**Background**

An instrument maker places lenses, samples and probes in small optical heads. It needs a motorised one-axis table that goes to a point and stays there with the power off. The product is a linear stepping piezo stage, run by a separate driver that the customer already has.

**Goals**

- Travel of at least 10 mm, covered at 20 mm/s with 70 g on the table, which lies level.
- Stops at any point to within 5 µm, as read by its own sensor.
- Without power, holds against a 3 N push.
- Moves out of plane by no more than 10 µm over the travel.
- Lasts a million runs of 10 mm out and back.
- Survives a 100 N shove by hand against either end of its travel.

**Constraints**

- Within 35 x 35 x 15 mm when centred, and 50 mm long at either end of travel.
- At most 30 g: two stages are often stacked crosswise, and the upper one counts as payload.
- Frame: flat, with four M2 screws on a 25 mm square, driven from above.
- Load face: four M2 threads on a 25 mm square and four M1.6 threads on a 20 mm circle.
- Driver: one output of -20 to 150 V, 0.5 A at most, with its return held at 0 V. It makes any waveform up to 800 Hz, with edges down to 0.2 ms. It supplies the sensor with 3.3 V and reads A, B and index signals.
- Cable: one socket of 1 x 8 ways at 1.27 mm pitch.
- Clean, dry indoor air, 10 to 40 °C.
- 300 a year, at a production cost of about €450 each.
- The maker is a small precision-engineering shop with an electronics bench. Its pocket corners need a radius of at least 1.5 mm, and one technician does all fine wiring and adjustment by hand.

---

**One channel, 800 Hz and 20 mm/s**

The driver settles the kind of motor. A walking drive needs separate phases to grip and to feed, and I have one output. An ultrasonic motor runs far above 800 Hz. That leaves stick-slip: a slow ramp carries the table along by friction, then a fast edge snaps the driving piece back while the table's inertia holds it nearly still. Friction also holds the table without power.

At 800 Hz, 20 mm/s means 25 µm kept from every cycle. A multilayer stack stretches by about 0.1%, so a plain one would be 25 mm long. In line with 10 mm of travel and a 4 mm clamp that makes 39 mm, over the 35 mm limit before anything is fixed. So I take a 13 mm stack, which gives 13 µm, and amplify it.

The stack lies crosswise in a rhombic steel shell. As it stretches the long axis, the arms flatten and the short axis shrinks about four times as much. I estimate 53 µm at the output and a stiffness of 0.8 N/µm, both still to be tested.

**Laying it out in 30 mm**

With the guide under the motor, the height is 2.2 mm of floor, 6 of guide, 5.4 of shell and 2.8 of table: 16.4 mm, too much. Side by side, the height is 2.2 + 6 - 0.4 + 4.4 = 12.2 mm, as the rail sits 0.4 mm into the table. Across the base, 28.4 mm between the walls takes the 12 mm carriage and the 15.4 mm shell, with 1 mm to spare. A 30 mm side also leaves 0.5 mm of metal outside the 4 mm seats of the frame screws.

The motor could ride on the table, but its wires would then flex a million times. I fix the motor, the sensor and all wires to the base. Only passive pieces travel, among them a clamp and a magnetic scale.

The guide is a size 5 miniature ball guide from a catalogue. Crossed rollers on ground ways of our own would cost too much at 300 a year, and a plain slide with play can't promise 10 µm. The carriage is fixed in the base; the 30 mm rail travels with the table through notches in the end walls.

**Shell, rod and grip**

The shell is 17-4PH stainless steel. A milled and drilled blank is age-hardened and then wire-eroded, so the thin arms are cut after heat treatment. They are 0.3 mm thick and slope at 10°. The window is 0.045 mm shorter than the stack with its two 0.1 mm shims, which I estimate presses the ceramic with 190 N: 190 / (2 x 5) = 19 MPa. The arm roots reach an estimated 660 MPa against a yield near 1,000, so they have 0.3 mm radii.

A polished 2 mm rod of the same steel screws into the shell's boss. Two PEEK ESD liner halves grip it inside the clamp. The clamp's lower jaw hangs on a leaf 0.15 mm thick, and a coil spring pulls it up. The spring is 1.6 mm shorter than free at 3.0 N/mm, so it gives 4.8 N. It acts 8.1 mm from the leaf and the rod lies 3.4 mm from it, so the liner sees 4.8 x 8.1 / 3.4 = 11.4 N. With two faces and a friction coefficient of 0.2 the grip slips at 4.5 N. A screw sets the force, and the spring follows wear, which a rigid clamp would not.

This grip costs some step. The rod's drive winds up by 4.5 / 0.8, about 6 µm, in each direction. In a 0.2 ms edge the bare slide, about 15 g, is dragged back by ½ x (4.5 / 0.015) x 0.0002² = 6 µm. Of 53 µm, about 35 remain, or 28 mm/s at 800 Hz. Near the target, stepping ends and a steady voltage trims the position; the 53 µm stroke is longer than one step, so it reaches every point between two steps.

The edge asks the driver for 0.25 µF x 170 V / 0.2 ms = 0.21 A.

**Sensor and wires**

A glass scale with an optical head would be finer than 5 µm asks for, and dearer. I use a magnet strip with 2 mm pole pairs over a Hall encoder. At 1,024 counts a pair it reads in steps of 1.95 µm. The strip is 16 mm long and hangs from the clamp's fixed jaw. There is 1.4 mm between it and the board, for the chip and its gap.

The board is 0.8 mm FR4, sunk into the floor, with the 8-way header at the side opening. Two PTFE leads run to a small terminal tab on the stack, and enamelled links go on to copper strips along the stack's terminals. A finger can reach the upper strip at the rear stop, so that one is the return, at 0 V. Strips and joints are varnished. Varnish alone is too little between 150 V and metal that people touch, so before release the base, shell, table and return must be earthed through bare metal, the table by a sliding contact. This is missed, and the model doesn't have it: the contact's place, its force and its drag on the slide have to be worked out, and so do the joints through the anodising to the return.

**Base, table and stops**

Both are milled from 7075-T6 plate and anodised black. The table has about 3 cm³ of metal: 8 g in aluminium, but 23 g in steel, which alone would take the stage past 30 g. Pocket corners are R1.6. The carriage bears on the base's left wall and the motor block on its front wall, and both walls are cut in one set-up, so that rod and guide are parallel without adjustment.

A 2 mm hardened pin in the table runs between a post and the rear wall, which stand 14 mm apart and so leave it 12 mm of travel. At the front stop the liner is still 0.3 mm short of the rod's collar. A 100 N shove meets the post 5.45 mm above its root: 545 Nmm over 2.5 x 3² / 6 = 3.75 mm³ is 145 MPa. The rear wall is 1.8 mm thick and 5.5 mm wide between its openings: 545 / (5.5 x 1.8² / 6) = 184 MPa. 7075-T6 yields near 500.

**Putting it together**

The board goes in first and is screwed from below. On the bench, the rod goes into the shell, and the stack is wired, shimmed and set in while the shell is squeezed across its short axis. The clamp, with its scale and liners, slides on the rod, and the technician sets its slip force with a pull gauge. The motor is screwed against the front wall and its leads are soldered. A shim ring, picked by thickness, is laid on the clamp to fill the height up to the table. Table, rail and carriage then go on as one unit. The table screw has 0.2 mm of float each way, so with the right ring tightening it doesn't bend the rod. With that screw and the two carriage screws out, the slide lifts off again without unsoldering anything.

**Check against the brief**

- Travel: met, 12 mm between stops.
- Speed with 70 g: to be tested; I expect about 32 mm/s, as the loaded slide is dragged back by only 1 µm.
- 5 µm positioning: to be tested with the power on; the sensor counts in 1.95 µm. It is incremental, so the driver homes against a stop after power-up. With the power off it is missed: as the trim voltage goes, the rod takes the table along by up to 53 x 150 / 170 = 47 µm. So a point that is to be held without power is reached without the trim, by short last steps that each end at 0 V. How fine they can be has to be tested, and until then the miss stands.
- 3 N holding: to be tested. It is 4.5 N as set, but only 3.4 N if friction is 0.15, and wear lowers that. The screw can add a third.
- 10 µm out of plane: to be tested; it rests on the guide and its seats.
- A million runs: to be tested. The liner's wear is the main doubt, then fatigue of the shell's arms: 20 km / 35 µm is about 570 million strokes, and I have set their stress only against yield. Its swing in each stroke must still be worked out against the steel's fatigue strength. The table's earthing contact rubs over 2 x 10 mm x 1,000,000 = 20 km, and must still conduct at the end.
- 100 N at the stops: to be tested. The post and the rear wall bear it by calculation, but the pin's glued seat and the guide, which an off-centre shove twists, are not proven. At the table's edge, 15.9 mm from the pin, the twist is 1,590 Nmm; before release it must be checked against the guide's rated moment, and a pair of stops set wide apart or a stronger guide chosen if it is too much.
- Size: met, 30 x 30 x 12.2 mm centred and 36 mm long at either end of travel.
- Mass: met, about 27 g.
- Frame, load face and cable: met. The frame screws are reached with the table slid to each end in turn.
- Driver: met, 0.21 A.
- Air and temperature: to be tested. Nothing is sealed, and dust from the dry rod falls into the tray.
- Volume: to be tested. Shop: met; pocket corners are R1.6, also at the step at the front of the table's pocket, where a sharp one couldn't be milled. The cable opening, 1 mm deep, is 2 x 1.5 = 3 mm high, as at 2.6 mm its ends would be R1.3 and take a thinner cutter. The wiring is short but must be done under a microscope.
- Cost: not costed. Bought pieces and wire-eroding have to be quoted, and the hand work timed, to set a sum against the €450. The catalogue guide, the magnetic sensor and the absence of moving wires serve it.

One more trade-off: three load threads lie over the motor and are only 1.8 mm deep, against 3 mm for the rest. Screws there must be short and lightly tightened.

design.py (build123d, millimetres) builds the pieces and their assembly, and ends with product, the parts list, where each made piece names the folder of its shop programs. Its other words: bodies: what moves as one, the first standing still; joins: how the copies of a body hold; joints: a tree, each at 0 in the pose drawn; after: joints that move first; holds_by: the pair that keeps a setting, or hand, or load; stops: copies that meet at the end of a range; order: each copy with the way it comes from, and how far; show: about six seconds of the product at work; stands: false if it is held, hung or bolted down; mounted: what a wall, door or bench holds; carries: the load of its use; yearly: how many are made in a year; spec: the ratings, loads, sizes and flows of such a product; harnesses: wires and cables with their ends, holds and runs, cut to length.

FILE: design.py
"""Linear stepping piezo stage: a table on a ball guide, driven by a stick-slip piezo motor."""
from math import cos, radians, tan

from build123d import *


# Screws
M1_6, M1_6_PITCH, M1_6_CLEAR = 1.6, 0.35, 1.8
M2, M2_PITCH, M2_CLEAR = 2, 0.4, 2.4
FILLISTER_HEAD, CROWN, SLOT_W, SLOT_ANGLE = (3.2, 1.3), 0.35, 0.5, -40  # a head is (across, high)
PAN_HEAD, LOW_HEAD, SUNK_HEAD, LOW_SEAT_D, SUNK_SEAT_D = (3.2, 1), (3, 0.6), (2.4, 0.55), 3.6, 2.8
MOTOR_SCREW, TABLE_SCREW, PRELOAD_SCREW = 6, 3, 6  # lengths
BOARD_SCREW, RAIL_SCREW, CARRIAGE_SCREW = 2.5, 5, 2.5  # lengths

# Outline and holes shared by base and table
SIDE, CORNER_CUT, WALL, MILL_R = 30, 1.3, 0.8, 1.6
INNER = SIDE / 2 - WALL
HOLE_SQUARE = 25
CORNER_HOLES = [(x * HOLE_SQUARE / 2, y * HOLE_SQUARE / 2) for x in (-1, 1) for y in (-1, 1)]
OFFSET = 6
TRAVEL = 2 * OFFSET

# Size 5 miniature ball guide
GUIDE_X, GUIDE_Z, GUIDE_H, GUIDE_PLAY = -8.2, 2.2, 6, 0.04
CARRIAGE_W, CARRIAGE_L, CARRIAGE_H, CAP_W, CAP_L = 12, 18, 4.7, 11.5, 3
GREASE_D, GREASE_Z = 0.6, 1.2
RAIL_W, RAIL_H, RACE_R, RACE_Z = 5, 3.6, 0.5, 1.2
RAIL_Z = GUIDE_Z + GUIDE_H - RAIL_H
RAIL_HOLES, RAIL_SEAT, RAIL_THREAD, RAIL_CORE = [(0, -11), (0, 4)], 0.8, 2.8, 3.45
CARRIAGE_HOLES, CARRIAGE_SEAT = [(-4, 0), (4, 0)], 1
CARRIAGE_THREAD, CARRIAGE_CORE = 1.5, 1.9  # M2 in hardened steel, as short as this size is sold

# Base
BASE_H, LEDGE_Z, LEDGE_Y = 7.2, 3.7, -11
NOTCH_W, NOTCH_Z = 6.8, 4.1
FLOOR_Z, BAY_X, FRAME_SEAT_D = 1.4, -2, 4
BOARD_Z, BOARD_SEAT_Y, FRAME_PAD = 0.8, -7.8, 10.4  # the board lies sunk in the floor
PORT_Y, PORT_Z, PORT_L, PORT_H, PORT_DEPTH = 1.7, 2.4, 12, 3, 1  # its ends take a 3 mm cutter

# Table
RAIL_GROOVE = 0.4
TABLE_Z, TABLE_T = GUIDE_Z + GUIDE_H - RAIL_GROOVE, 4.4
POCKET_X, POCKET_DEPTH = -2.3, 2.4
POCKET_STEP_X, POCKET_STEP_Y, POCKET_END_Y = 0.8, 3, 10
ROOF_X, ROOF_T = 5.6, 2.8  # the roof is thicker under the load threads
RECESS_D, RECESS_DEPTH = 4, 3.7  # over the preload screw
GROOVE_W, GROOVE_L, GROOVE_Y, GROOVE_DEPTH = 6, 16.4, -6.2, 3.2  # over the tab's joints and the leads
INNER_CIRCLE, HOLE_CHAMFER = 20, 0.1
INNER_HOLES = [tuple(at.position)[:2] for at in PolarLocations(INNER_CIRCLE / 2, 4, 45)]
HOLE_FLOOR, TAP_LEAD = 0.35, 0.65  # load threads are blind: 3 deep, and 1.8 over the motor
TIE_X, TIE_Y, TIE_SEAT_D, TIE_SEAT = 3.3, 5.9, 3.6, 1.4  # the screw that ties the clamp to the table
TIE_CLEAR = 2  # lets the clamp settle on the rod before the screw is tightened

PIN_D, PIN_L, PIN_X, PIN_DEPTH, PIN_PILOT, GLUE_PLAY = 2, 5, -0.9, 2.5, 3, 0.02
STOP_Y, POST_W, POST_L, RAMP_X = 13.2, 2.5, 3, 2.5
PIN_Y = STOP_Y - OFFSET - PIN_D / 2
POST_REAR = STOP_Y - TRAVEL - PIN_D
POST_FRONT, POST_RIGHT = POST_REAR - POST_L, BAY_X + POST_W

# Amplifier shell and stack
MOTOR_X, MOTOR_Y = 5.8, -8
SHELL_L, SHELL_H, SHELL_END, END_R, ROOT_R, WIRE_R = 15.4, 5.4, 2.8, 0.8, 0.3, 0.15
ARM_T, ARM_ANGLE = 0.3, 10  # straight arms, as flat as the rated stroke needs
NECK_W, NECK_Y = 3, 3.1
BLOCK_W, BLOCK_H, BLOCK_PITCH = 9.4, 3.9, 6
BLOCK_L = INNER + MOTOR_Y - NECK_Y  # it bears on the front wall, which sets the rod parallel to the guide
BLOCK_HOLES = [(s * BLOCK_PITCH / 2, -NECK_Y - BLOCK_L / 2) for s in (-1, 1)]
BOSS_Y = 4.6
STACK_L, STACK_W, STACK_H = 13, 2, 5
SHIM_T, PRELOAD = 0.1, 0.045  # shims are picked to make the stack this much too long for the window: 190 N
STRIP_L, STRIP_W, STRIP_T, STRIP_X = 7.6, 1, 0.1, 2.2
TAB_L, TAB_W, TAB_X = 3.6, 2.2, -4.6  # as long as its two lands and their gap need
AXIS_Z = LEDGE_Z + SHELL_H / 2

# Friction rod and the two halves of its liner
ROD_D, ROD_L, ROD_CHAMFER = 2, 18, 0.2
COLLAR_D, COLLAR_L, COLLAR_FLATS = 3, 0.7, 2.5
STUD_L, RELIEF_D, RELIEF_L = 2.6, 1.15, 0.9
LINER_D, LINER_GAP, LIP_D, LIP_L = 3, 1, 3.4, 0.3

# Clamp, about the rod's axis
CLAMP_L, CLAMP_LEFT, CLAMP_RIGHT, CLAMP_BOTTOM = 4, -4.7, 6.4, -2.9
LINER_L = CLAMP_L + GLUE_PLAY + 2 * LIP_L
RING_BORE, RING_D, RING_T = 2, 3, 0.5  # picked by thickness, so that the table screw doesn't bend the rod
RING_SEAT_D, RING_SEAT = 3.1, 0.3
CLAMP_TOP = TABLE_Z + POCKET_DEPTH - RING_T + RING_SEAT - AXIS_Z
SLIT, HANGER_T, LEAF_T, LEAF_Z = 0.5, 0.7, 0.15, -1.2
SHOULDER_X, SHOULDER_Z, STEP_X, STEP_Z, SPRING_X, TIE_THREAD = -0.5, 2.4, 1.9, 0.8, 4.7, 2.8
SPRING_D, SPRING_WIRE, SPRING_COILS, SPRING_FREE, SPRING_FITTED = 2.8, 0.35, 3, 4.5, 2.9

# Magnetic scale, flush with the sides and rear end of the clamp's arm; its front end passes under the shell
POLE_PAIR = 2
SCALE_W, SCALE_L, SCALE_T, SCALE_Y, SCALE_ROOM = 3, TRAVEL + 2 * POLE_PAIR, 0.5, 1.1, 0.4
SCALE_ARM_L, SCALE_ARM_T = 14, 0.8
SCALE_X, SCALE_ARM_Y = CLAMP_LEFT + SCALE_W / 2, SCALE_Y + (SCALE_L - SCALE_ARM_L) / 2
SCALE_Z = AXIS_Z + CLAMP_BOTTOM - SCALE_T
SENSOR_AT = (MOTOR_X + SCALE_X, TIE_Y + SCALE_Y)
GATE_LEFT, GATE_RIGHT, GATE_Z = MOTOR_X + CLAMP_LEFT - SCALE_ROOM, MOTOR_X + LIP_D / 2 + SCALE_ROOM, SCALE_Z - SCALE_ROOM

# Sensor board
BOARD_T, BOARD_GAP, BOARD_R, ROUTER_R = 0.8, 0.3, 1.5, 0.5
BOARD_HOLES, BOARD_HOLE_D = [(5.1, -2.5), (7.95, 11.75)], 2.3
NUT_D, NUT_H, SPIGOT_D, SPIGOT_H = 3, 1, 2.2, 0.7
BOARD_FRONT, BOARD_TOP = BOARD_SEAT_Y + BOARD_GAP, BOARD_Z + BOARD_T

# Wiring: two fine links from the strips to the tab, and two leads from there down the post to the board
LINK_D, LEAD_D = 0.2, 0.64  # AWG34 enamelled copper; AWG32 strands in PTFE, 250 V, etched to take glue
LAND_W, LAND_GAP = 0.65, 1.3
LANDS = [s * (LAND_W + LAND_GAP) / 2 for s in (-1, 1)]  # live, return
TAB_LAND_L, TAB_LAND_Y = 0.9, 0.15  # behind the table's front lip
BOARD_LAND_L, BOARD_LANDS_AT = 1.4, (2.4, -4.9)
JOINT_RISE = STACK_H / 2 + STRIP_T + LINK_D / 2
UPPER_JOINT = (4.9, MOTOR_Y, AXIS_Z + JOINT_RISE)  # under the deep part of the table's pocket
LOWER_JOINT = (7.4, MOTOR_Y, AXIS_Z - JOINT_RISE)  # beside the scale's way
ON_STACK, ON_POST = (4.2, MOTOR_Y + (STACK_W + LINK_D) / 2, AXIS_Z), (PIN_X, POST_FRONT - LEAD_D, 5.2)
DRIVE_AMPS = 0.1  # rms, at 170 V and 800 Hz on 0.25 uF; the fast edge takes 0.2

# Shrouded header for a cable socket of 1.27 mm pitch, with a solder tab at each end
PINS, PIN_PITCH, HEADER_X, HEADER_W, HEADER_L, HEADER_H = 8, 1.27, 10.1, 10.6, 4.3, 1.8
CONTACT, TAIL_L, SHROUD, MOUTH_L = 0.4, 1.2, 0.3, 3
ANCHOR_L, ANCHOR_W, ANCHOR_T, ANCHOR_X = 2, 1, 0.2, 2
CONTACTS = [(n - (PINS - 1) / 2) * PIN_PITCH for n in range(PINS)]
ANCHORS = [(ANCHOR_X, s * (HEADER_W + ANCHOR_W) / 2) for s in (-1, 1)]

ON_FLOOR = (Align.CENTER, Align.CENTER, Align.MIN)
HANGING = (Align.CENTER, Align.CENTER, Align.MAX)


def outline(*corners):
    """A face through the corners (x, y) or (x, y, radius)."""
    with BuildSketch(mode=Mode.PRIVATE) as face:
        Polygon(*[c[:2] for c in corners], align=None)
        for x, y, r in (c for c in corners if len(c) == 3):
            fillet(face.vertices().sort_by_distance((x, y, 0))[0], r)
    return face.sketch


def shifted(points, dx, dy=0):
    return [(x + dx, y + dy) for x, y in points]


def rear_wall(left, right=INNER):
    return [(right, INNER, MILL_R), (RAMP_X, INNER, MILL_R), (POST_RIGHT, STOP_Y), (left, STOP_Y, MILL_R)]


def tray():
    return outline((-INNER, -INNER, MILL_R), (INNER, -INNER, MILL_R), *rear_wall(-INNER))


def carriage_seat():
    front = -HOLE_SQUARE / 2
    ledge_x = front + FRAME_SEAT_D / 2
    return outline((-INNER, front), (ledge_x, front), (ledge_x, LEDGE_Y), (INNER, LEDGE_Y, MILL_R),
                   *rear_wall(-INNER))


def round_post():
    return [(BAY_X, POST_REAR, MILL_R), (POST_RIGHT, POST_REAR), (POST_RIGHT, POST_FRONT), (BAY_X, POST_FRONT, MILL_R)]


def motor_bay():
    return outline((BAY_X, LEDGE_Y, MILL_R), (INNER, LEDGE_Y, MILL_R), *rear_wall(BAY_X), *round_post())


def board_seat():
    return outline((BAY_X, BOARD_SEAT_Y, MILL_R), (INNER, BOARD_SEAT_Y, MILL_R), (INNER, FRAME_PAD, MILL_R),
                   (FRAME_PAD, FRAME_PAD), *rear_wall(BAY_X, FRAME_PAD), *round_post())


def make_base():
    with BuildPart() as base:
        Box(SIDE, SIDE, BASE_H, align=ON_FLOOR)
        chamfer(base.edges().filter_by(Axis.Z), CORNER_CUT)
        with BuildSketch(Plane.XY.offset(LEDGE_Z)):  # tray, down to the motor's ledge
            add(tray())
        extrude(amount=BASE_H, mode=Mode.SUBTRACT)
        with BuildSketch(Plane.XY.offset(GUIDE_Z)):  # carriage seat; the left wall is its datum
            add(carriage_seat())
        extrude(amount=BASE_H, mode=Mode.SUBTRACT)
        with BuildSketch(Plane.XY.offset(FLOOR_Z)):  # motor bay
            add(motor_bay())
        extrude(amount=BASE_H, mode=Mode.SUBTRACT)
        with BuildSketch(Plane.XY.offset(BOARD_Z)):
            add(board_seat())
        extrude(amount=BASE_H, mode=Mode.SUBTRACT)
        with Locations((BAY_X, POST_FRONT)):  # stop post
            Box(POST_W, POST_L, BASE_H, align=Align.MIN)
        with Locations((GUIDE_X, 0, NOTCH_Z)):  # the rail passes through both end walls
            Box(NOTCH_W, SIDE, BASE_H, align=ON_FLOOR, mode=Mode.SUBTRACT)
        with Locations((GATE_LEFT, STOP_Y, GATE_Z)):  # way out for scale, rod and liner
            Box(GATE_RIGHT - GATE_LEFT, SIDE / 2 - STOP_Y, BASE_H, align=Align.MIN, mode=Mode.SUBTRACT)
        with BuildSketch(Plane.YZ.offset(SIDE / 2)):  # connector port
            with Locations((PORT_Y, PORT_Z)):
                SlotOverall(PORT_L, PORT_H)
        extrude(amount=-PORT_DEPTH, mode=Mode.SUBTRACT)
        with Locations((0, 0, BASE_H)):
            with Locations(*CORNER_HOLES):  # frame holes, ISO 273 for M2
                CounterBoreHole(M2_CLEAR / 2, FRAME_SEAT_D / 2, BASE_H - FLOOR_Z)
        with Locations(*shifted(BLOCK_HOLES, MOTOR_X, MOTOR_Y)):  # threads
            Hole(M1_6 / 2)
        with Locations(*[Pos(x, y) * Rot(X=180) for x, y in BOARD_HOLES]):
            CounterSinkHole(M1_6_CLEAR / 2, SUNK_SEAT_D / 2, counter_sink_angle=90)
        with Locations(*shifted(CARRIAGE_HOLES, GUIDE_X)):
            Hole(M2_CLEAR / 2)
            Cylinder(LOW_SEAT_D / 2, CARRIAGE_SEAT, align=ON_FLOOR, mode=Mode.SUBTRACT)
    return base.part


def load_holes(places):
    """The places by the depth of their threads."""
    over_motor = [(x, y) for x, y in places if x > ROOF_X and y < POCKET_END_Y]
    return {ROOF_T - HOLE_FLOOR - TAP_LEAD: over_motor,
            TABLE_T - RAIL_GROOVE - HOLE_FLOOR - TAP_LEAD: [at for at in places if at not in over_motor]}


def motor_pocket(*right):
    """It starts well outside the table, which leaves room to round a corner at its mouth."""
    return outline((POCKET_X, -SIDE), (INNER, -SIDE), *right, (POCKET_STEP_X, POCKET_END_Y, MILL_R),
                   (POCKET_STEP_X, POCKET_STEP_Y), (POCKET_X, POCKET_STEP_Y, MILL_R))


def make_table():
    with BuildPart() as table:
        Box(SIDE, SIDE, TABLE_T, align=ON_FLOOR)
        chamfer(table.edges().filter_by(Axis.Z), CORNER_CUT)
        with Locations((GUIDE_X + GUIDE_PLAY / 2, 0)):  # rail groove; its left flank is the datum
            Box(RAIL_W + GUIDE_PLAY, SIDE, RAIL_GROOVE, align=ON_FLOOR, mode=Mode.SUBTRACT)
        with BuildSketch():  # room for the motor
            add(motor_pocket((INNER, POCKET_END_Y, MILL_R)))
        extrude(amount=TABLE_T - ROOF_T, mode=Mode.SUBTRACT)
        with BuildSketch():  # deeper at its mouth, and over tab and clamp
            add(motor_pocket((INNER, -INNER, MILL_R), (ROOF_X, -INNER), (ROOF_X, POCKET_END_Y, MILL_R)))
        extrude(amount=POCKET_DEPTH, mode=Mode.SUBTRACT)
        with BuildSketch(), Locations((MOTOR_X + TAB_X, GROOVE_Y)):
            RectangleRounded(GROOVE_W, GROOVE_L, MILL_R)
        extrude(amount=GROOVE_DEPTH, mode=Mode.SUBTRACT)
        with Locations((MOTOR_X + SPRING_X, TIE_Y)):
            Hole(RECESS_D / 2, RECESS_DEPTH)
        with Locations((0, 0, TABLE_T)):  # load face: ISO 261 M2 and M1.6
            for d, pitch, pattern in ((M2, M2_PITCH, CORNER_HOLES), (M1_6, M1_6_PITCH, INNER_HOLES)):
                for depth, places in load_holes(pattern).items():
                    with Locations(*places):
                        CounterSinkHole(d / 2, d / 2 + HOLE_CHAMFER, depth, counter_sink_angle=90)
                        Hole((d - pitch) / 2, depth + TAP_LEAD)
            with Locations((TIE_X, TIE_Y)):
                CounterBoreHole(TIE_CLEAR / 2, TIE_SEAT_D / 2, TIE_SEAT)
        with Locations((GUIDE_X, 0, RAIL_GROOVE)), Locations(*RAIL_HOLES):
            Hole(M2 / 2, RAIL_THREAD)
            Hole((M2 - M2_PITCH) / 2, RAIL_CORE)
        with Locations((PIN_X, PIN_Y)):
            Hole((PIN_D + GLUE_PLAY) / 2, PIN_DEPTH)
            Hole(M1_6_CLEAR / 2, PIN_PILOT)
    return table.part


def rail_section(play=0):
    """The rail's section above its free face, with a ball race in each flank."""
    with BuildSketch(mode=Mode.PRIVATE) as section:
        with Locations((0, RAIL_H / 2)):
            Rectangle(RAIL_W + 2 * play, RAIL_H + 2 * play)
        with Locations((-RAIL_W / 2, RACE_Z), (RAIL_W / 2, RACE_Z)):
            Circle(RACE_R - play, mode=Mode.SUBTRACT)
    return section.sketch


def make_rail():
    with BuildPart() as rail:
        with BuildSketch(Plane.XZ):
            add(rail_section())
        extrude(amount=SIDE / 2, both=True)
        with Locations(*RAIL_HOLES):
            Hole(M2_CLEAR / 2)
            Hole(LOW_SEAT_D / 2, RAIL_SEAT)
    return rail.part


def make_carriage():
    with BuildPart() as carriage:
        Box(CARRIAGE_W, CARRIAGE_L - 2 * CAP_L, CARRIAGE_H, align=ON_FLOOR)
        Box(CAP_W, CARRIAGE_L, CARRIAGE_H, align=ON_FLOOR)
        with BuildSketch(Plane.XZ):
            with Locations((0, GUIDE_H - RAIL_H)):
                add(rail_section(GUIDE_PLAY))
        extrude(amount=CARRIAGE_L, both=True, mode=Mode.SUBTRACT)
        with Locations(Plane.XZ.offset(CARRIAGE_L / 2), Plane.XZ.offset(-CARRIAGE_L / 2)):
            with Locations((0, GREASE_Z)):
                Hole(GREASE_D / 2, CAP_L)
        with Locations(*CARRIAGE_HOLES):
            Hole(M2 / 2, CARRIAGE_THREAD)
            Hole((M2 - M2_PITCH) / 2, CARRIAGE_CORE)
    return carriage.part


def arm_y(x):
    """The outer face of an arm, at x from the middle of the shell."""
    return SHELL_END / 2 + (SHELL_L / 2 - x) * tan(radians(ARM_ANGLE))


def both_sides(right):
    return right + [(-x, *rest) for x, *rest in reversed(right)]


def shell_outside():
    neck, end, block = NECK_W / 2, SHELL_L / 2, BLOCK_W / 2
    return both_sides([(block, -NECK_Y - BLOCK_L), (block, -NECK_Y), (neck, -NECK_Y, WIRE_R),
                       (neck, -arm_y(neck), ROOT_R), (end, -arm_y(end), END_R), (end, arm_y(end), END_R),
                       (neck, arm_y(neck), ROOT_R), (neck, BOSS_Y)])


def shell_window():
    neck, seat = NECK_W / 2, (STACK_L - PRELOAD) / 2 + SHIM_T
    wall = ARM_T / cos(radians(ARM_ANGLE))
    return both_sides([(neck, wall - arm_y(neck), MILL_R), (seat, wall - arm_y(seat), ROOT_R),
                       (seat, arm_y(seat) - wall, ROOT_R), (neck, arm_y(neck) - wall, MILL_R)])


def make_shell():
    """The stack stretches the ring along x; its arms flatten and move the rod four times as far along y: 0.053."""
    with BuildPart() as shell:
        with BuildSketch():
            add(outline(*shell_outside()))
            add(outline(*shell_window()), mode=Mode.SUBTRACT)
        extrude(amount=SHELL_H)
        with Locations((0, -NECK_Y - BLOCK_L / 2, BLOCK_H)):  # step for the screw heads
            Box(BLOCK_W, BLOCK_L, SHELL_H, align=ON_FLOOR, mode=Mode.SUBTRACT)
        with Locations(*BLOCK_HOLES):
            Hole(M1_6_CLEAR / 2)
        with BuildSketch(Plane.XZ):  # thread for the rod
            with Locations((0, SHELL_H / 2)):
                Circle(M1_6 / 2)
        extrude(amount=-BOSS_Y, mode=Mode.SUBTRACT)
    return shell.part


def make_stack():
    with BuildPart() as stack:
        Box(STACK_L, STACK_W, STACK_H)
    return stack.part


def make_shim():
    with BuildPart() as shim:
        Box(STACK_H, STACK_W, SHIM_T, align=ON_FLOOR)
    return shim.part


def make_strip():
    with BuildPart() as strip:
        Box(STRIP_L, STRIP_W, STRIP_T, align=ON_FLOOR)
    return strip.part


def make_tab():
    with BuildPart() as tab:
        Box(TAB_L, TAB_W, BOARD_T, align=ON_FLOOR)
    return tab.part


def make_rod():
    """The collar seats at z = 0 and takes a spanner; an M1.6 stud lies below it."""
    with BuildPart() as rod:
        with BuildSketch():
            Circle(COLLAR_D / 2)
            Rectangle(COLLAR_FLATS, COLLAR_D, mode=Mode.INTERSECT)
        extrude(amount=COLLAR_L)
        Cylinder(ROD_D / 2, ROD_L, align=ON_FLOOR)
        Cylinder(RELIEF_D / 2, RELIEF_L, align=HANGING)
        with Locations((0, 0, -RELIEF_L)):
            Cylinder(M1_6 / 2, STUD_L - RELIEF_L, align=HANGING)
        rims = rod.edges().filter_by(GeomType.CIRCLE).sort_by(Axis.Z)
        chamfer([rims[0], rims[-1]], ROD_CHAMFER)
    return rod.part


def make_liner():
    """One half; its lips reach round the jaw and carry the thrust."""
    with BuildPart() as liner:
        Cylinder((LINER_D - GLUE_PLAY) / 2, LINER_L)
        with Locations(*[(0, 0, s * (LINER_L - LIP_L) / 2) for s in (-1, 1)]):
            Cylinder(LIP_D / 2, LIP_L)
        Hole(ROD_D / 2)
        split(bisect_by=Plane.YZ.offset(-LINER_GAP / 2), keep=Keep.BOTTOM)
    return liner.part


def clamp_slits():
    """Two cuts in x and z, above and below the lower jaw; the leaf on which it hangs stands between them."""
    hanger, arm, out, half = CLAMP_LEFT + HANGER_T, CLAMP_LEFT + SCALE_W, CLAMP_RIGHT + SLIT, SLIT / 2
    left, right, jaw, below = hanger + SLIT, hanger + SLIT + LEAF_T, CLAMP_BOTTOM + SCALE_ARM_T, CLAMP_BOTTOM - SLIT
    return ([(right, LEAF_Z, WIRE_R), (right + SLIT, LEAF_Z, WIRE_R), (right + SLIT, -half), (out, -half), (out, half),
             (right, half, WIRE_R)],
            [(hanger, jaw, WIRE_R), (arm, jaw), (arm, below), (out, below), (out, jaw), (arm + SLIT, jaw),
             (arm + SLIT, jaw + SLIT, WIRE_R), (left, jaw + SLIT), (left, half, WIRE_R), (hanger, half, WIRE_R)])


def make_clamp():
    """The spring lifts the preload screw and with it the lower jaw: the liner presses with 11 N and slips at 4.5 N."""
    with BuildPart() as clamp:
        with BuildSketch(Plane.XZ):  # jaws
            add(outline((CLAMP_LEFT, CLAMP_BOTTOM), (CLAMP_RIGHT, CLAMP_BOTTOM), (CLAMP_RIGHT, STEP_Z), (STEP_X, STEP_Z),
                        (STEP_X, SHOULDER_Z), (SHOULDER_X, SHOULDER_Z), (SHOULDER_X, CLAMP_TOP), (CLAMP_LEFT, CLAMP_TOP)))
            for slit in clamp_slits():
                add(outline(*slit), mode=Mode.SUBTRACT)
        extrude(amount=CLAMP_L / 2, both=True)
        with Locations((SCALE_X, SCALE_ARM_Y, CLAMP_BOTTOM)):  # the scale's arm hangs from the fixed jaw
            Box(SCALE_W, SCALE_ARM_L, SCALE_ARM_T, align=ON_FLOOR)
        with Locations(Plane.XZ):
            Hole(LINER_D / 2)
        with Locations((TIE_X - MOTOR_X, 0, CLAMP_TOP)):
            CounterBoreHole(M1_6 / 2, RING_SEAT_D / 2, RING_SEAT, TIE_THREAD)
            Hole((M1_6 - M1_6_PITCH) / 2, CLAMP_TOP)
        with Locations((SPRING_X, 0)):  # the preload screw passes freely through the upper jaw
            Hole(M1_6 / 2)
            Cylinder(M1_6_CLEAR / 2, STEP_Z, align=ON_FLOOR, mode=Mode.SUBTRACT)
    return clamp.part


def make_ring():
    with BuildPart() as ring:
        Cylinder(RING_D / 2, RING_T, align=ON_FLOOR)
        Hole(RING_BORE / 2)
    return ring.part


def make_spring():
    with BuildPart() as spring:
        Cylinder(SPRING_D / 2, SPRING_FITTED, align=ON_FLOOR)
        Hole(SPRING_D / 2 - SPRING_WIRE)
    return spring.part


def make_scale():
    with BuildPart() as scale_strip:
        Box(SCALE_W, SCALE_L, SCALE_T, align=ON_FLOOR)
    return scale_strip.part


def make_board():
    left, edge, pad, stop = BAY_X + BOARD_GAP, INNER - BOARD_GAP, FRAME_PAD - BOARD_GAP, STOP_Y - BOARD_GAP
    notch, notch_front, notch_rear = POST_RIGHT + BOARD_GAP, POST_FRONT - BOARD_GAP, POST_REAR + BOARD_GAP
    with BuildPart() as board:
        with BuildSketch():
            add(outline((left, BOARD_FRONT, BOARD_R), (edge, BOARD_FRONT, BOARD_R), (edge, pad, BOARD_R),
                        (pad, pad, ROUTER_R), (pad, edge, BOARD_R),
                        (RAMP_X + BOARD_GAP, edge), (notch, stop, BOARD_R), (left, stop, BOARD_R),
                        (left, notch_rear, BOARD_R), (notch, notch_rear, ROUTER_R),
                        (notch, notch_front, ROUTER_R), (left, notch_front, BOARD_R)))
        extrude(amount=BOARD_T)
        with Locations(*BOARD_HOLES):
            Hole(BOARD_HOLE_D / 2)
    return board.part


def make_nut():
    with BuildPart() as nut:
        Cylinder(NUT_D / 2, NUT_H, align=ON_FLOOR)
        Cylinder(SPIGOT_D / 2, SPIGOT_H, align=HANGING)
        Hole(M1_6 / 2)
    return nut.part


def make_connector():
    with BuildPart() as header:
        Box(HEADER_L, HEADER_W, HEADER_H, align=(Align.MIN, Align.CENTER, Align.MIN))
        with Locations(*[(-TAIL_L / 2, y) for y in CONTACTS]):
            Box(TAIL_L, CONTACT, CONTACT, align=ON_FLOOR)
        with Locations(*ANCHORS):
            Box(ANCHOR_L, ANCHOR_W, ANCHOR_T, align=ON_FLOOR)
        with BuildSketch(Plane.YZ.offset(HEADER_L)), Locations((0, HEADER_H / 2)):
            Rectangle(HEADER_W - 2 * SHROUD, HEADER_H - 2 * SHROUD)
            with Locations(*[(y, 0) for y in (CONTACTS[0], *CONTACTS[2:])]):  # way 2 has no pin, as a key
                Rectangle(CONTACT, CONTACT, mode=Mode.SUBTRACT)
        extrude(amount=-MOUTH_L, mode=Mode.SUBTRACT)
    return header.part


def make_pin():
    with BuildPart() as pin:
        Cylinder(PIN_D / 2, PIN_L, align=ON_FLOOR)
        chamfer(pin.edges().filter_by(GeomType.CIRCLE), PIN_D / 10)
    return pin.part


def make_screw(d, length, head_d, head_h):
    with BuildPart() as screw:
        with BuildSketch(Plane.XZ):
            with BuildLine():
                side = Polyline((0, head_h), (0, -length), (d / 2, -length), (d / 2, 0), (head_d / 2, 0),
                                (head_d / 2, head_h - CROWN))
                TangentArc(side @ 0, side @ 1, tangent=(1, 0))
            make_face()
        revolve()
        with Locations((0, 0, head_h)):
            Box(head_d, SLOT_W, head_h, mode=Mode.SUBTRACT)
    return screw.part


def make_sunk_screw(d, length, head_d, head_h):
    """The cone's rim is at z = 0."""
    cone = (head_d - d) / 2
    top = head_h - cone
    with BuildPart() as screw:
        with BuildSketch(Plane.XZ):
            add(outline((0, top), (0, top - length), (d / 2, top - length), (d / 2, -cone), (head_d / 2, 0),
                        (head_d / 2, top)))
        revolve()
        with Locations((0, 0, top)):
            Box(head_d, SLOT_W, head_h, mode=Mode.SUBTRACT)
    return screw.part


if __name__ == "__main__":
    at_table = Location((0, OFFSET, TABLE_Z))
    at_rail = Location((GUIDE_X, OFFSET, RAIL_Z))
    at_shell = Location((MOTOR_X, MOTOR_Y, LEDGE_Z))
    at_stack = Location((MOTOR_X, MOTOR_Y, AXIS_Z))
    at_clamp = Location((MOTOR_X, OFFSET + TIE_Y, AXIS_Z))
    along_y, head_down, slot = Rot(X=-90), Rot(X=180), Rot(Z=SLOT_ANGLE)
    strip, shim, liner, nut = make_strip(), make_shim(), make_liner(), make_nut()
    motor_screw, table_screw = (make_screw(M1_6, length, *FILLISTER_HEAD) for length in (MOTOR_SCREW, TABLE_SCREW))
    rail_screw, carriage_screw = (make_screw(M2, length, *LOW_HEAD) for length in (RAIL_SCREW, CARRIAGE_SCREW))
    preload_screw = make_screw(M1_6, PRELOAD_SCREW, *PAN_HEAD)
    board_screw, sunk = make_sunk_screw(M1_6, BOARD_SCREW, *SUNK_HEAD), (SUNK_SEAT_D - SUNK_HEAD[0]) / 2
    assembly = Compound(children=[
        Location() * make_base(),  # Base-1
        at_table * make_table(),  # Table-1
        Pos(GUIDE_X, 0, GUIDE_Z) * make_carriage(),  # Carriage-1
        at_rail * make_rail(),  # Rail-1
        at_table * Pos(PIN_X, PIN_Y, PIN_DEPTH - PIN_L) * make_pin(),  # Stop pin-1
        at_shell * make_shell(),  # Amplifier shell-1
        at_stack * make_stack(),  # Piezo stack-1
        *[at_stack * Rot(Y=turn) * Pos(0, 0, STACK_L / 2) * shim for turn in (-90, 90)],  # Stack shim
        *[at_stack * Pos(STRIP_X, 0, z) * strip for z in (STACK_H / 2, -STACK_H / 2 - STRIP_T)],  # Electrode strip
        at_stack * Pos(TAB_X, 0, STACK_H / 2) * make_tab(),  # Terminal tab-1
        at_stack * Pos(0, BOSS_Y) * along_y * make_rod(),  # Friction rod-1
        at_clamp * make_clamp(),  # Clamp-1
        *[at_clamp * along_y * Rot(Z=turn) * liner for turn in (90, -90)],  # Liner
        at_clamp * Pos(TIE_X - MOTOR_X, 0, CLAMP_TOP - RING_SEAT) * make_ring(),  # Shim ring-1
        at_clamp * Pos(SPRING_X, 0, STEP_Z) * make_spring(),  # Preload spring-1
        at_clamp * Pos(SPRING_X, 0, STEP_Z + SPRING_FITTED) * preload_screw,  # Preload screw-1
        at_clamp * Pos(SCALE_X, SCALE_Y, CLAMP_BOTTOM - SCALE_T) * make_scale(),  # Magnetic scale-1
        Pos(0, 0, BOARD_Z) * make_board(),  # Sensor board-1
        Pos(HEADER_X, PORT_Y, BOARD_TOP) * make_connector(),  # Connector-1
        at_table * Pos(TIE_X, TIE_Y, TABLE_T - TIE_SEAT) * slot * table_screw,  # Table screw-1
        *[at_shell * Pos(x, y, BLOCK_H) * slot * motor_screw for x, y in BLOCK_HOLES],  # Motor screw
        *[Pos(x, y, BOARD_TOP) * nut for x, y in BOARD_HOLES],  # Board nut
        *[Pos(x, y, sunk) * head_down * board_screw for x, y in BOARD_HOLES],  # Board screw
        *[at_rail * Pos(x, y, RAIL_SEAT) * head_down * rail_screw for x, y in RAIL_HOLES],  # Rail screw
        *[Pos(GUIDE_X + x, y, CARRIAGE_SEAT) * head_down * carriage_screw for x, y in CARRIAGE_HOLES],  # Carriage screw
    ])


def bought_screw(kind, length, d=M1_6, pitch=M1_6_PITCH):
    return {"bought": f"{kind} head screw M{d}x{length} A2", "material": "stainless steel 304",
            "finish": "stainless steel",
            "threads": [{"male": True, "d": d, "pitch": pitch, "from": [0, 0, 0], "to": [0, 0, -length]}]}


def put(way, travel, *copies):
    return {"put": list(copies), "from": way, "travel": travel}


def link(name, net, land, colour):
    return {"name": name, "after": "Terminal tab-1",
            "cables": [{"kind": f"1x0.02 {colour} enamelled wire", "d": LINK_D, "from": "tab", "to": "strip",
                        "cores": [[net, land, "1", colour, DRIVE_AMPS]]}]}


def on_tab(out):
    return {"board": "Terminal tab-1", "ref": "J1", "out": out}


def on_strip(n, at, out):
    return {"on": f"Electrode strip-{n}", "by": "solder", "at": at, "out": out}


def glued(copy, at, along):
    return {"by": "glue", "on": copy, "at": at, "along": along}


def dressed(*via):
    return {"via": list(via), "dressed": True}


ABOVE, BELOW, FRONT, REAR, LEFT, RIGHT = [0, 0, 1], [0, 0, -1], [0, -1, 0], [0, 1, 0], [-1, 0, 0], [1, 0, 0]
LINER_IN = (LIP_D - ROD_D) / 2  # a half goes through the middle of the bore, and is then set into its jaw
GUIDE = "miniature linear ball guide size 5, rail 30 long"

product = {
    "name": "Linear stepping piezo stage",
    "yearly": 300,
    "pieces": {
        "Base": {"folder": "base", "material": "aluminium 7075-T6", "finish": "black anodised"},
        "Table": {"folder": "table", "material": "aluminium 7075-T6", "finish": "black anodised"},
        "Amplifier shell": {"folder": "shell", "material": "stainless steel 17-4PH", "finish": "stainless steel",
                            "threads": [{"male": False, "d": M1_6, "pitch": M1_6_PITCH, "from": [0, BOSS_Y, SHELL_H / 2],
                                         "to": [0, BOSS_Y - STUD_L, SHELL_H / 2]}]},
        "Friction rod": {"folder": "rod", "material": "stainless steel 17-4PH", "finish": "stainless steel",
                         "threads": [{"male": True, "d": M1_6, "pitch": M1_6_PITCH, "from": [0, 0, -RELIEF_L],
                                      "to": [0, 0, -STUD_L]}]},
        "Clamp": {"folder": "clamp", "material": "stainless steel 17-4PH", "finish": "stainless steel"},
        "Liner": {"folder": "liner", "material": "PEEK ESD", "finish": "black plastic"},
        "Preload spring": {"folder": "spring", "material": "stainless spring steel 301", "finish": "stainless steel"},
        "Electrode strip": {"folder": "strip", "material": "copper", "finish": "copper"},
        "Stack shim": {"folder": "shim", "material": "stainless spring steel 301", "finish": "stainless steel"},
        "Terminal tab": {"folder": "tab", "material": "FR4", "finish": "green plastic"},
        "Sensor board": {"folder": "board", "material": "FR4", "finish": "green plastic"},
        "Piezo stack": {"bought": f"multilayer piezo stack {STACK_W} x {STACK_H} x {STACK_L}, -20 to 150 V DC, 0.25 uF",
                        "material": "ceramic PZT", "finish": "#e0c020 paint", "grams": 1},
        # The carriage has plastic end caps, and its balls run without play
        "Carriage": {"bought": GUIDE, "material": "stainless steel 440C", "finish": "stainless steel", "grams": 4,
                     "threads": [{"male": False, "d": M2, "pitch": M2_PITCH, "from": [x, y, 0],
                                  "to": [x, y, CARRIAGE_THREAD]} for x, y in CARRIAGE_HOLES]},
        "Rail": {"bought": GUIDE, "material": "stainless steel 440C", "finish": "blackened steel", "grams": 3.7},
        # The scale's ferrite is bonded in rubber
        "Magnetic scale": {"bought": f"multipole magnet strip {SCALE_L} x {SCALE_W} x {SCALE_T}, pole length 1",
                           "finish": "dark grey plastic", "material": "ceramic ferrite magnet", "grams": 0.1},
        "Connector": {"bought": "shrouded header 1 x 8, pitch 1.27, keyed, friction lock, solder tabs, 150 V DC 1 A",
                      "material": "PBT-GF30 V0", "finish": "black plastic", "grams": 0.2},
        "Stop pin": {"bought": f"hardened dowel pin {PIN_D} x {PIN_L}", "material": "stainless steel 440C",
                     "finish": "stainless steel"},
        "Shim ring": {"bought": f"shim washer {RING_BORE} x {RING_D} x {RING_T}", "material": "stainless steel 304",
                      "finish": "stainless steel"},
        "Motor screw": bought_screw("slotted fillister", MOTOR_SCREW),
        "Table screw": bought_screw("slotted fillister", TABLE_SCREW),
        "Preload screw": bought_screw("ISO 1580 slotted pan", PRELOAD_SCREW),
        "Board screw": bought_screw("JCIS 10-70 miniature countersunk", BOARD_SCREW),
        "Board nut": {"bought": "solder-in board nut M1.6", "material": "mild steel S235", "finish": "tin",
                      "threads": [{"male": False, "d": M1_6, "pitch": M1_6_PITCH, "from": [0, 0, -SPIGOT_H],
                                   "to": [0, 0, NUT_H]}]},
        "Rail screw": bought_screw("JCIS 10-70 miniature pan", RAIL_SCREW, M2, M2_PITCH),
        "Carriage screw": bought_screw("JCIS 10-70 miniature pan", CARRIAGE_SCREW, M2, M2_PITCH),
    },
    "bodies": {"base": ["Base-1"],
               "table": ["Table-1", "Rail-1", "Rail screw-1", "Rail screw-2", "Stop pin-1", "Table screw-1", "Clamp-1",
                         "Liner-1", "Liner-2", "Preload spring-1", "Preload screw-1", "Magnetic scale-1", "Shim ring-1"]},
    # The rod and all screws also take thread locker, and it is the shell's preload that holds the stack
    "joins": [["Stop pin-1", "Table-1", "glue"],
              *[[f"Stack shim-{n}", other, "glue"] for n in (1, 2) for other in ("Piezo stack-1", "Amplifier shell-1")],
              ["Electrode strip-1", "Piezo stack-1", "solder"],
              ["Electrode strip-2", "Piezo stack-1", "solder"],
              ["Terminal tab-1", "Piezo stack-1", "glue"],
              *[[f"Liner-{n}", "Clamp-1", "glue"] for n in (1, 2)],
              ["Magnetic scale-1", "Clamp-1", "glue"],
              *[[copy, "Sensor board-1", "solder"] for copy in ("Connector-1", "Board nut-1", "Board nut-2")]],
    "joints": [{"name": "travel", "type": "slide", "on": "base", "moves": "table", "axis": REAR, "range": [-TRAVEL, 0],
                "at": [GUIDE_X, 0, RAIL_Z + RACE_Z], "holds_by": ["Liner-1", "Friction rod-1"]}],
    "stops": [{"joint": "travel", "at": end, "between": ["Stop pin-1", "Base-1"]} for end in (-TRAVEL, 0)],
    # No wire travels with the table; the cable that plugs into the header belongs to the driver
    # A finger reaches the upper strip at the rear stop, so it is the return; the live strip faces the floor
    # All joints are varnished, and epoxy stakes the leads to the tab's rear edge; neither coat is drawn
    "harnesses": [
        {**link("Upper link", "PIEZO-", "2", "yellow"),
         "ends": {"tab": on_tab([0.8, 1, 0.2]), "strip": on_strip(1, UPPER_JOINT, [-0.6, 1, 0.3])},
         "runs": [dressed("tab", 2, "strip")]},  # its bow takes up the stack's stroke
        {**link("Lower link", "PIEZO+", "1", "red"),
         "ends": {"tab": on_tab([0.9, 1, 0.3]), "strip": on_strip(2, LOWER_JOINT, [-1, 1, 0])},
         "holds": {"stack": glued("Piezo stack-1", ON_STACK, [1, 0, -1.3])},  # flexible epoxy, clear of the arm
         "runs": [dressed("tab", 5, "stack", 4, "strip")]},
        {"name": "Motor leads", "after": "Terminal tab-1",
         "ends": {"tab": on_tab([0, 1, 0.3]),
                  "board": {"board": "Sensor board-1", "ref": "J2", "out": [-1, 0, 0.3], "after": "Motor screw-2"}},
         "holds": {"post": {**glued("Base-1", ON_POST, BELOW), "after": "Motor screw-2"}},  # epoxy, on its front
         "runs": [dressed("tab", 7, "post", 4.6, "board")],
         "wires": [["PIEZO+", "tab.1", "board.1", "AWG32 PTFE red", DRIVE_AMPS],
                   ["PIEZO-", "tab.2", "board.2", "AWG32 PTFE black", DRIVE_AMPS]]},
    ],
    "order": [
        {"put": ["Base-1"]},
        {"group": "board", "steps": [{"put": ["Sensor board-1"]}, put(ABOVE, 5, "Connector-1", "Board nut-1", "Board nut-2")]},
        {"put": ["@board"], "path": [[-BOARD_GAP, 0, 0], [0, 0, 12]]},
        put(BELOW, 6, "Board screw-1", "Board screw-2"),
        # The stack is wired on the bench, and brings its two leads with it
        {"group": "stack", "steps": [{"put": ["Piezo stack-1"]}, put(ABOVE, 5, "Electrode strip-1"),
                                     put(BELOW, 5, "Electrode strip-2"), put(ABOVE, 5, "Terminal tab-1"),
                                     put(LEFT, 5, "Stack shim-1"), put(RIGHT, 5, "Stack shim-2")]},
        {"group": "clamp", "steps": [{"put": ["Clamp-1"]}, put(BELOW, 5, "Magnetic scale-1"),
                                     {"put": ["Liner-1"], "path": [[0, 0, -LINER_IN], [0, 12, 0]]},
                                     {"put": ["Liner-2"], "path": [[0, 0, LINER_IN], [0, 12, 0]]}]},
        # The shell is squeezed across its short axis while the stack goes in
        {"group": "motor", "steps": [{"put": ["Amplifier shell-1"]}, put(REAR, 5, "Friction rod-1"),
                                     put(ABOVE, 8, "@stack"), put(REAR, 12, "@clamp"),
                                     put(ABOVE, 6, "Preload spring-1"), put(ABOVE, 8, "Preload screw-1")]},
        put(ABOVE, 10, "@motor"),
        put(ABOVE, 10, "Motor screw-1", "Motor screw-2"),  # then the leads are soldered to the board and glued
        put(ABOVE, 5, "Shim ring-1"),
        {"group": "slide", "steps": [{"put": ["Table-1"]}, put(BELOW, 5, "Stop pin-1"), put(BELOW, 5, "Rail-1"),
                                     put(BELOW, 8, "Rail screw-1", "Rail screw-2"), put(FRONT, 20, "Carriage-1")]},
        put(ABOVE, 12, "@slide"),
        put(BELOW, 6, "Carriage screw-1", "Carriage screw-2"),
        put(ABOVE, 6, "Table screw-1"),  # tightened last, at the front stop, where the rod is stiffest
    ],
    "show": [{"move": {"travel": -TRAVEL}, "seconds": 2, "steady": True},
             *[{"move": {"travel": -TRAVEL * left / 4}, "seconds": 1} for left in (3, 2, 1, 0)]],
    "carries": [{"on": ["Table-1"], "newtons": 0.7}],
    "stands": False,
    "mounted": ["Base-1"],
    # The volts are the peak of a separate, current-limited driver, not mains; the encoder takes 3.3 V
    "spec": {"size": [SIDE, SIDE + OFFSET, TABLE_Z + TABLE_T], "grams": 30, "volts": 150, "watts": 0.5, "range_c": [10, 40],
             "loads": [{"joint": "travel", "newtons": 3}],
             "mates": [["Table-1", f"holes {HOLE_SQUARE}", [0, OFFSET, TABLE_Z + TABLE_T], ABOVE],
                       ["Table-1", f"PCD {INNER_CIRCLE}", [0, OFFSET, TABLE_Z + TABLE_T], ABOVE],
                       ["Base-1", f"holes {HOLE_SQUARE}", [0, 0, 0], BELOW],
                       ["Connector-1", "cable socket 1 x 8, pitch 1.27"]]},
}
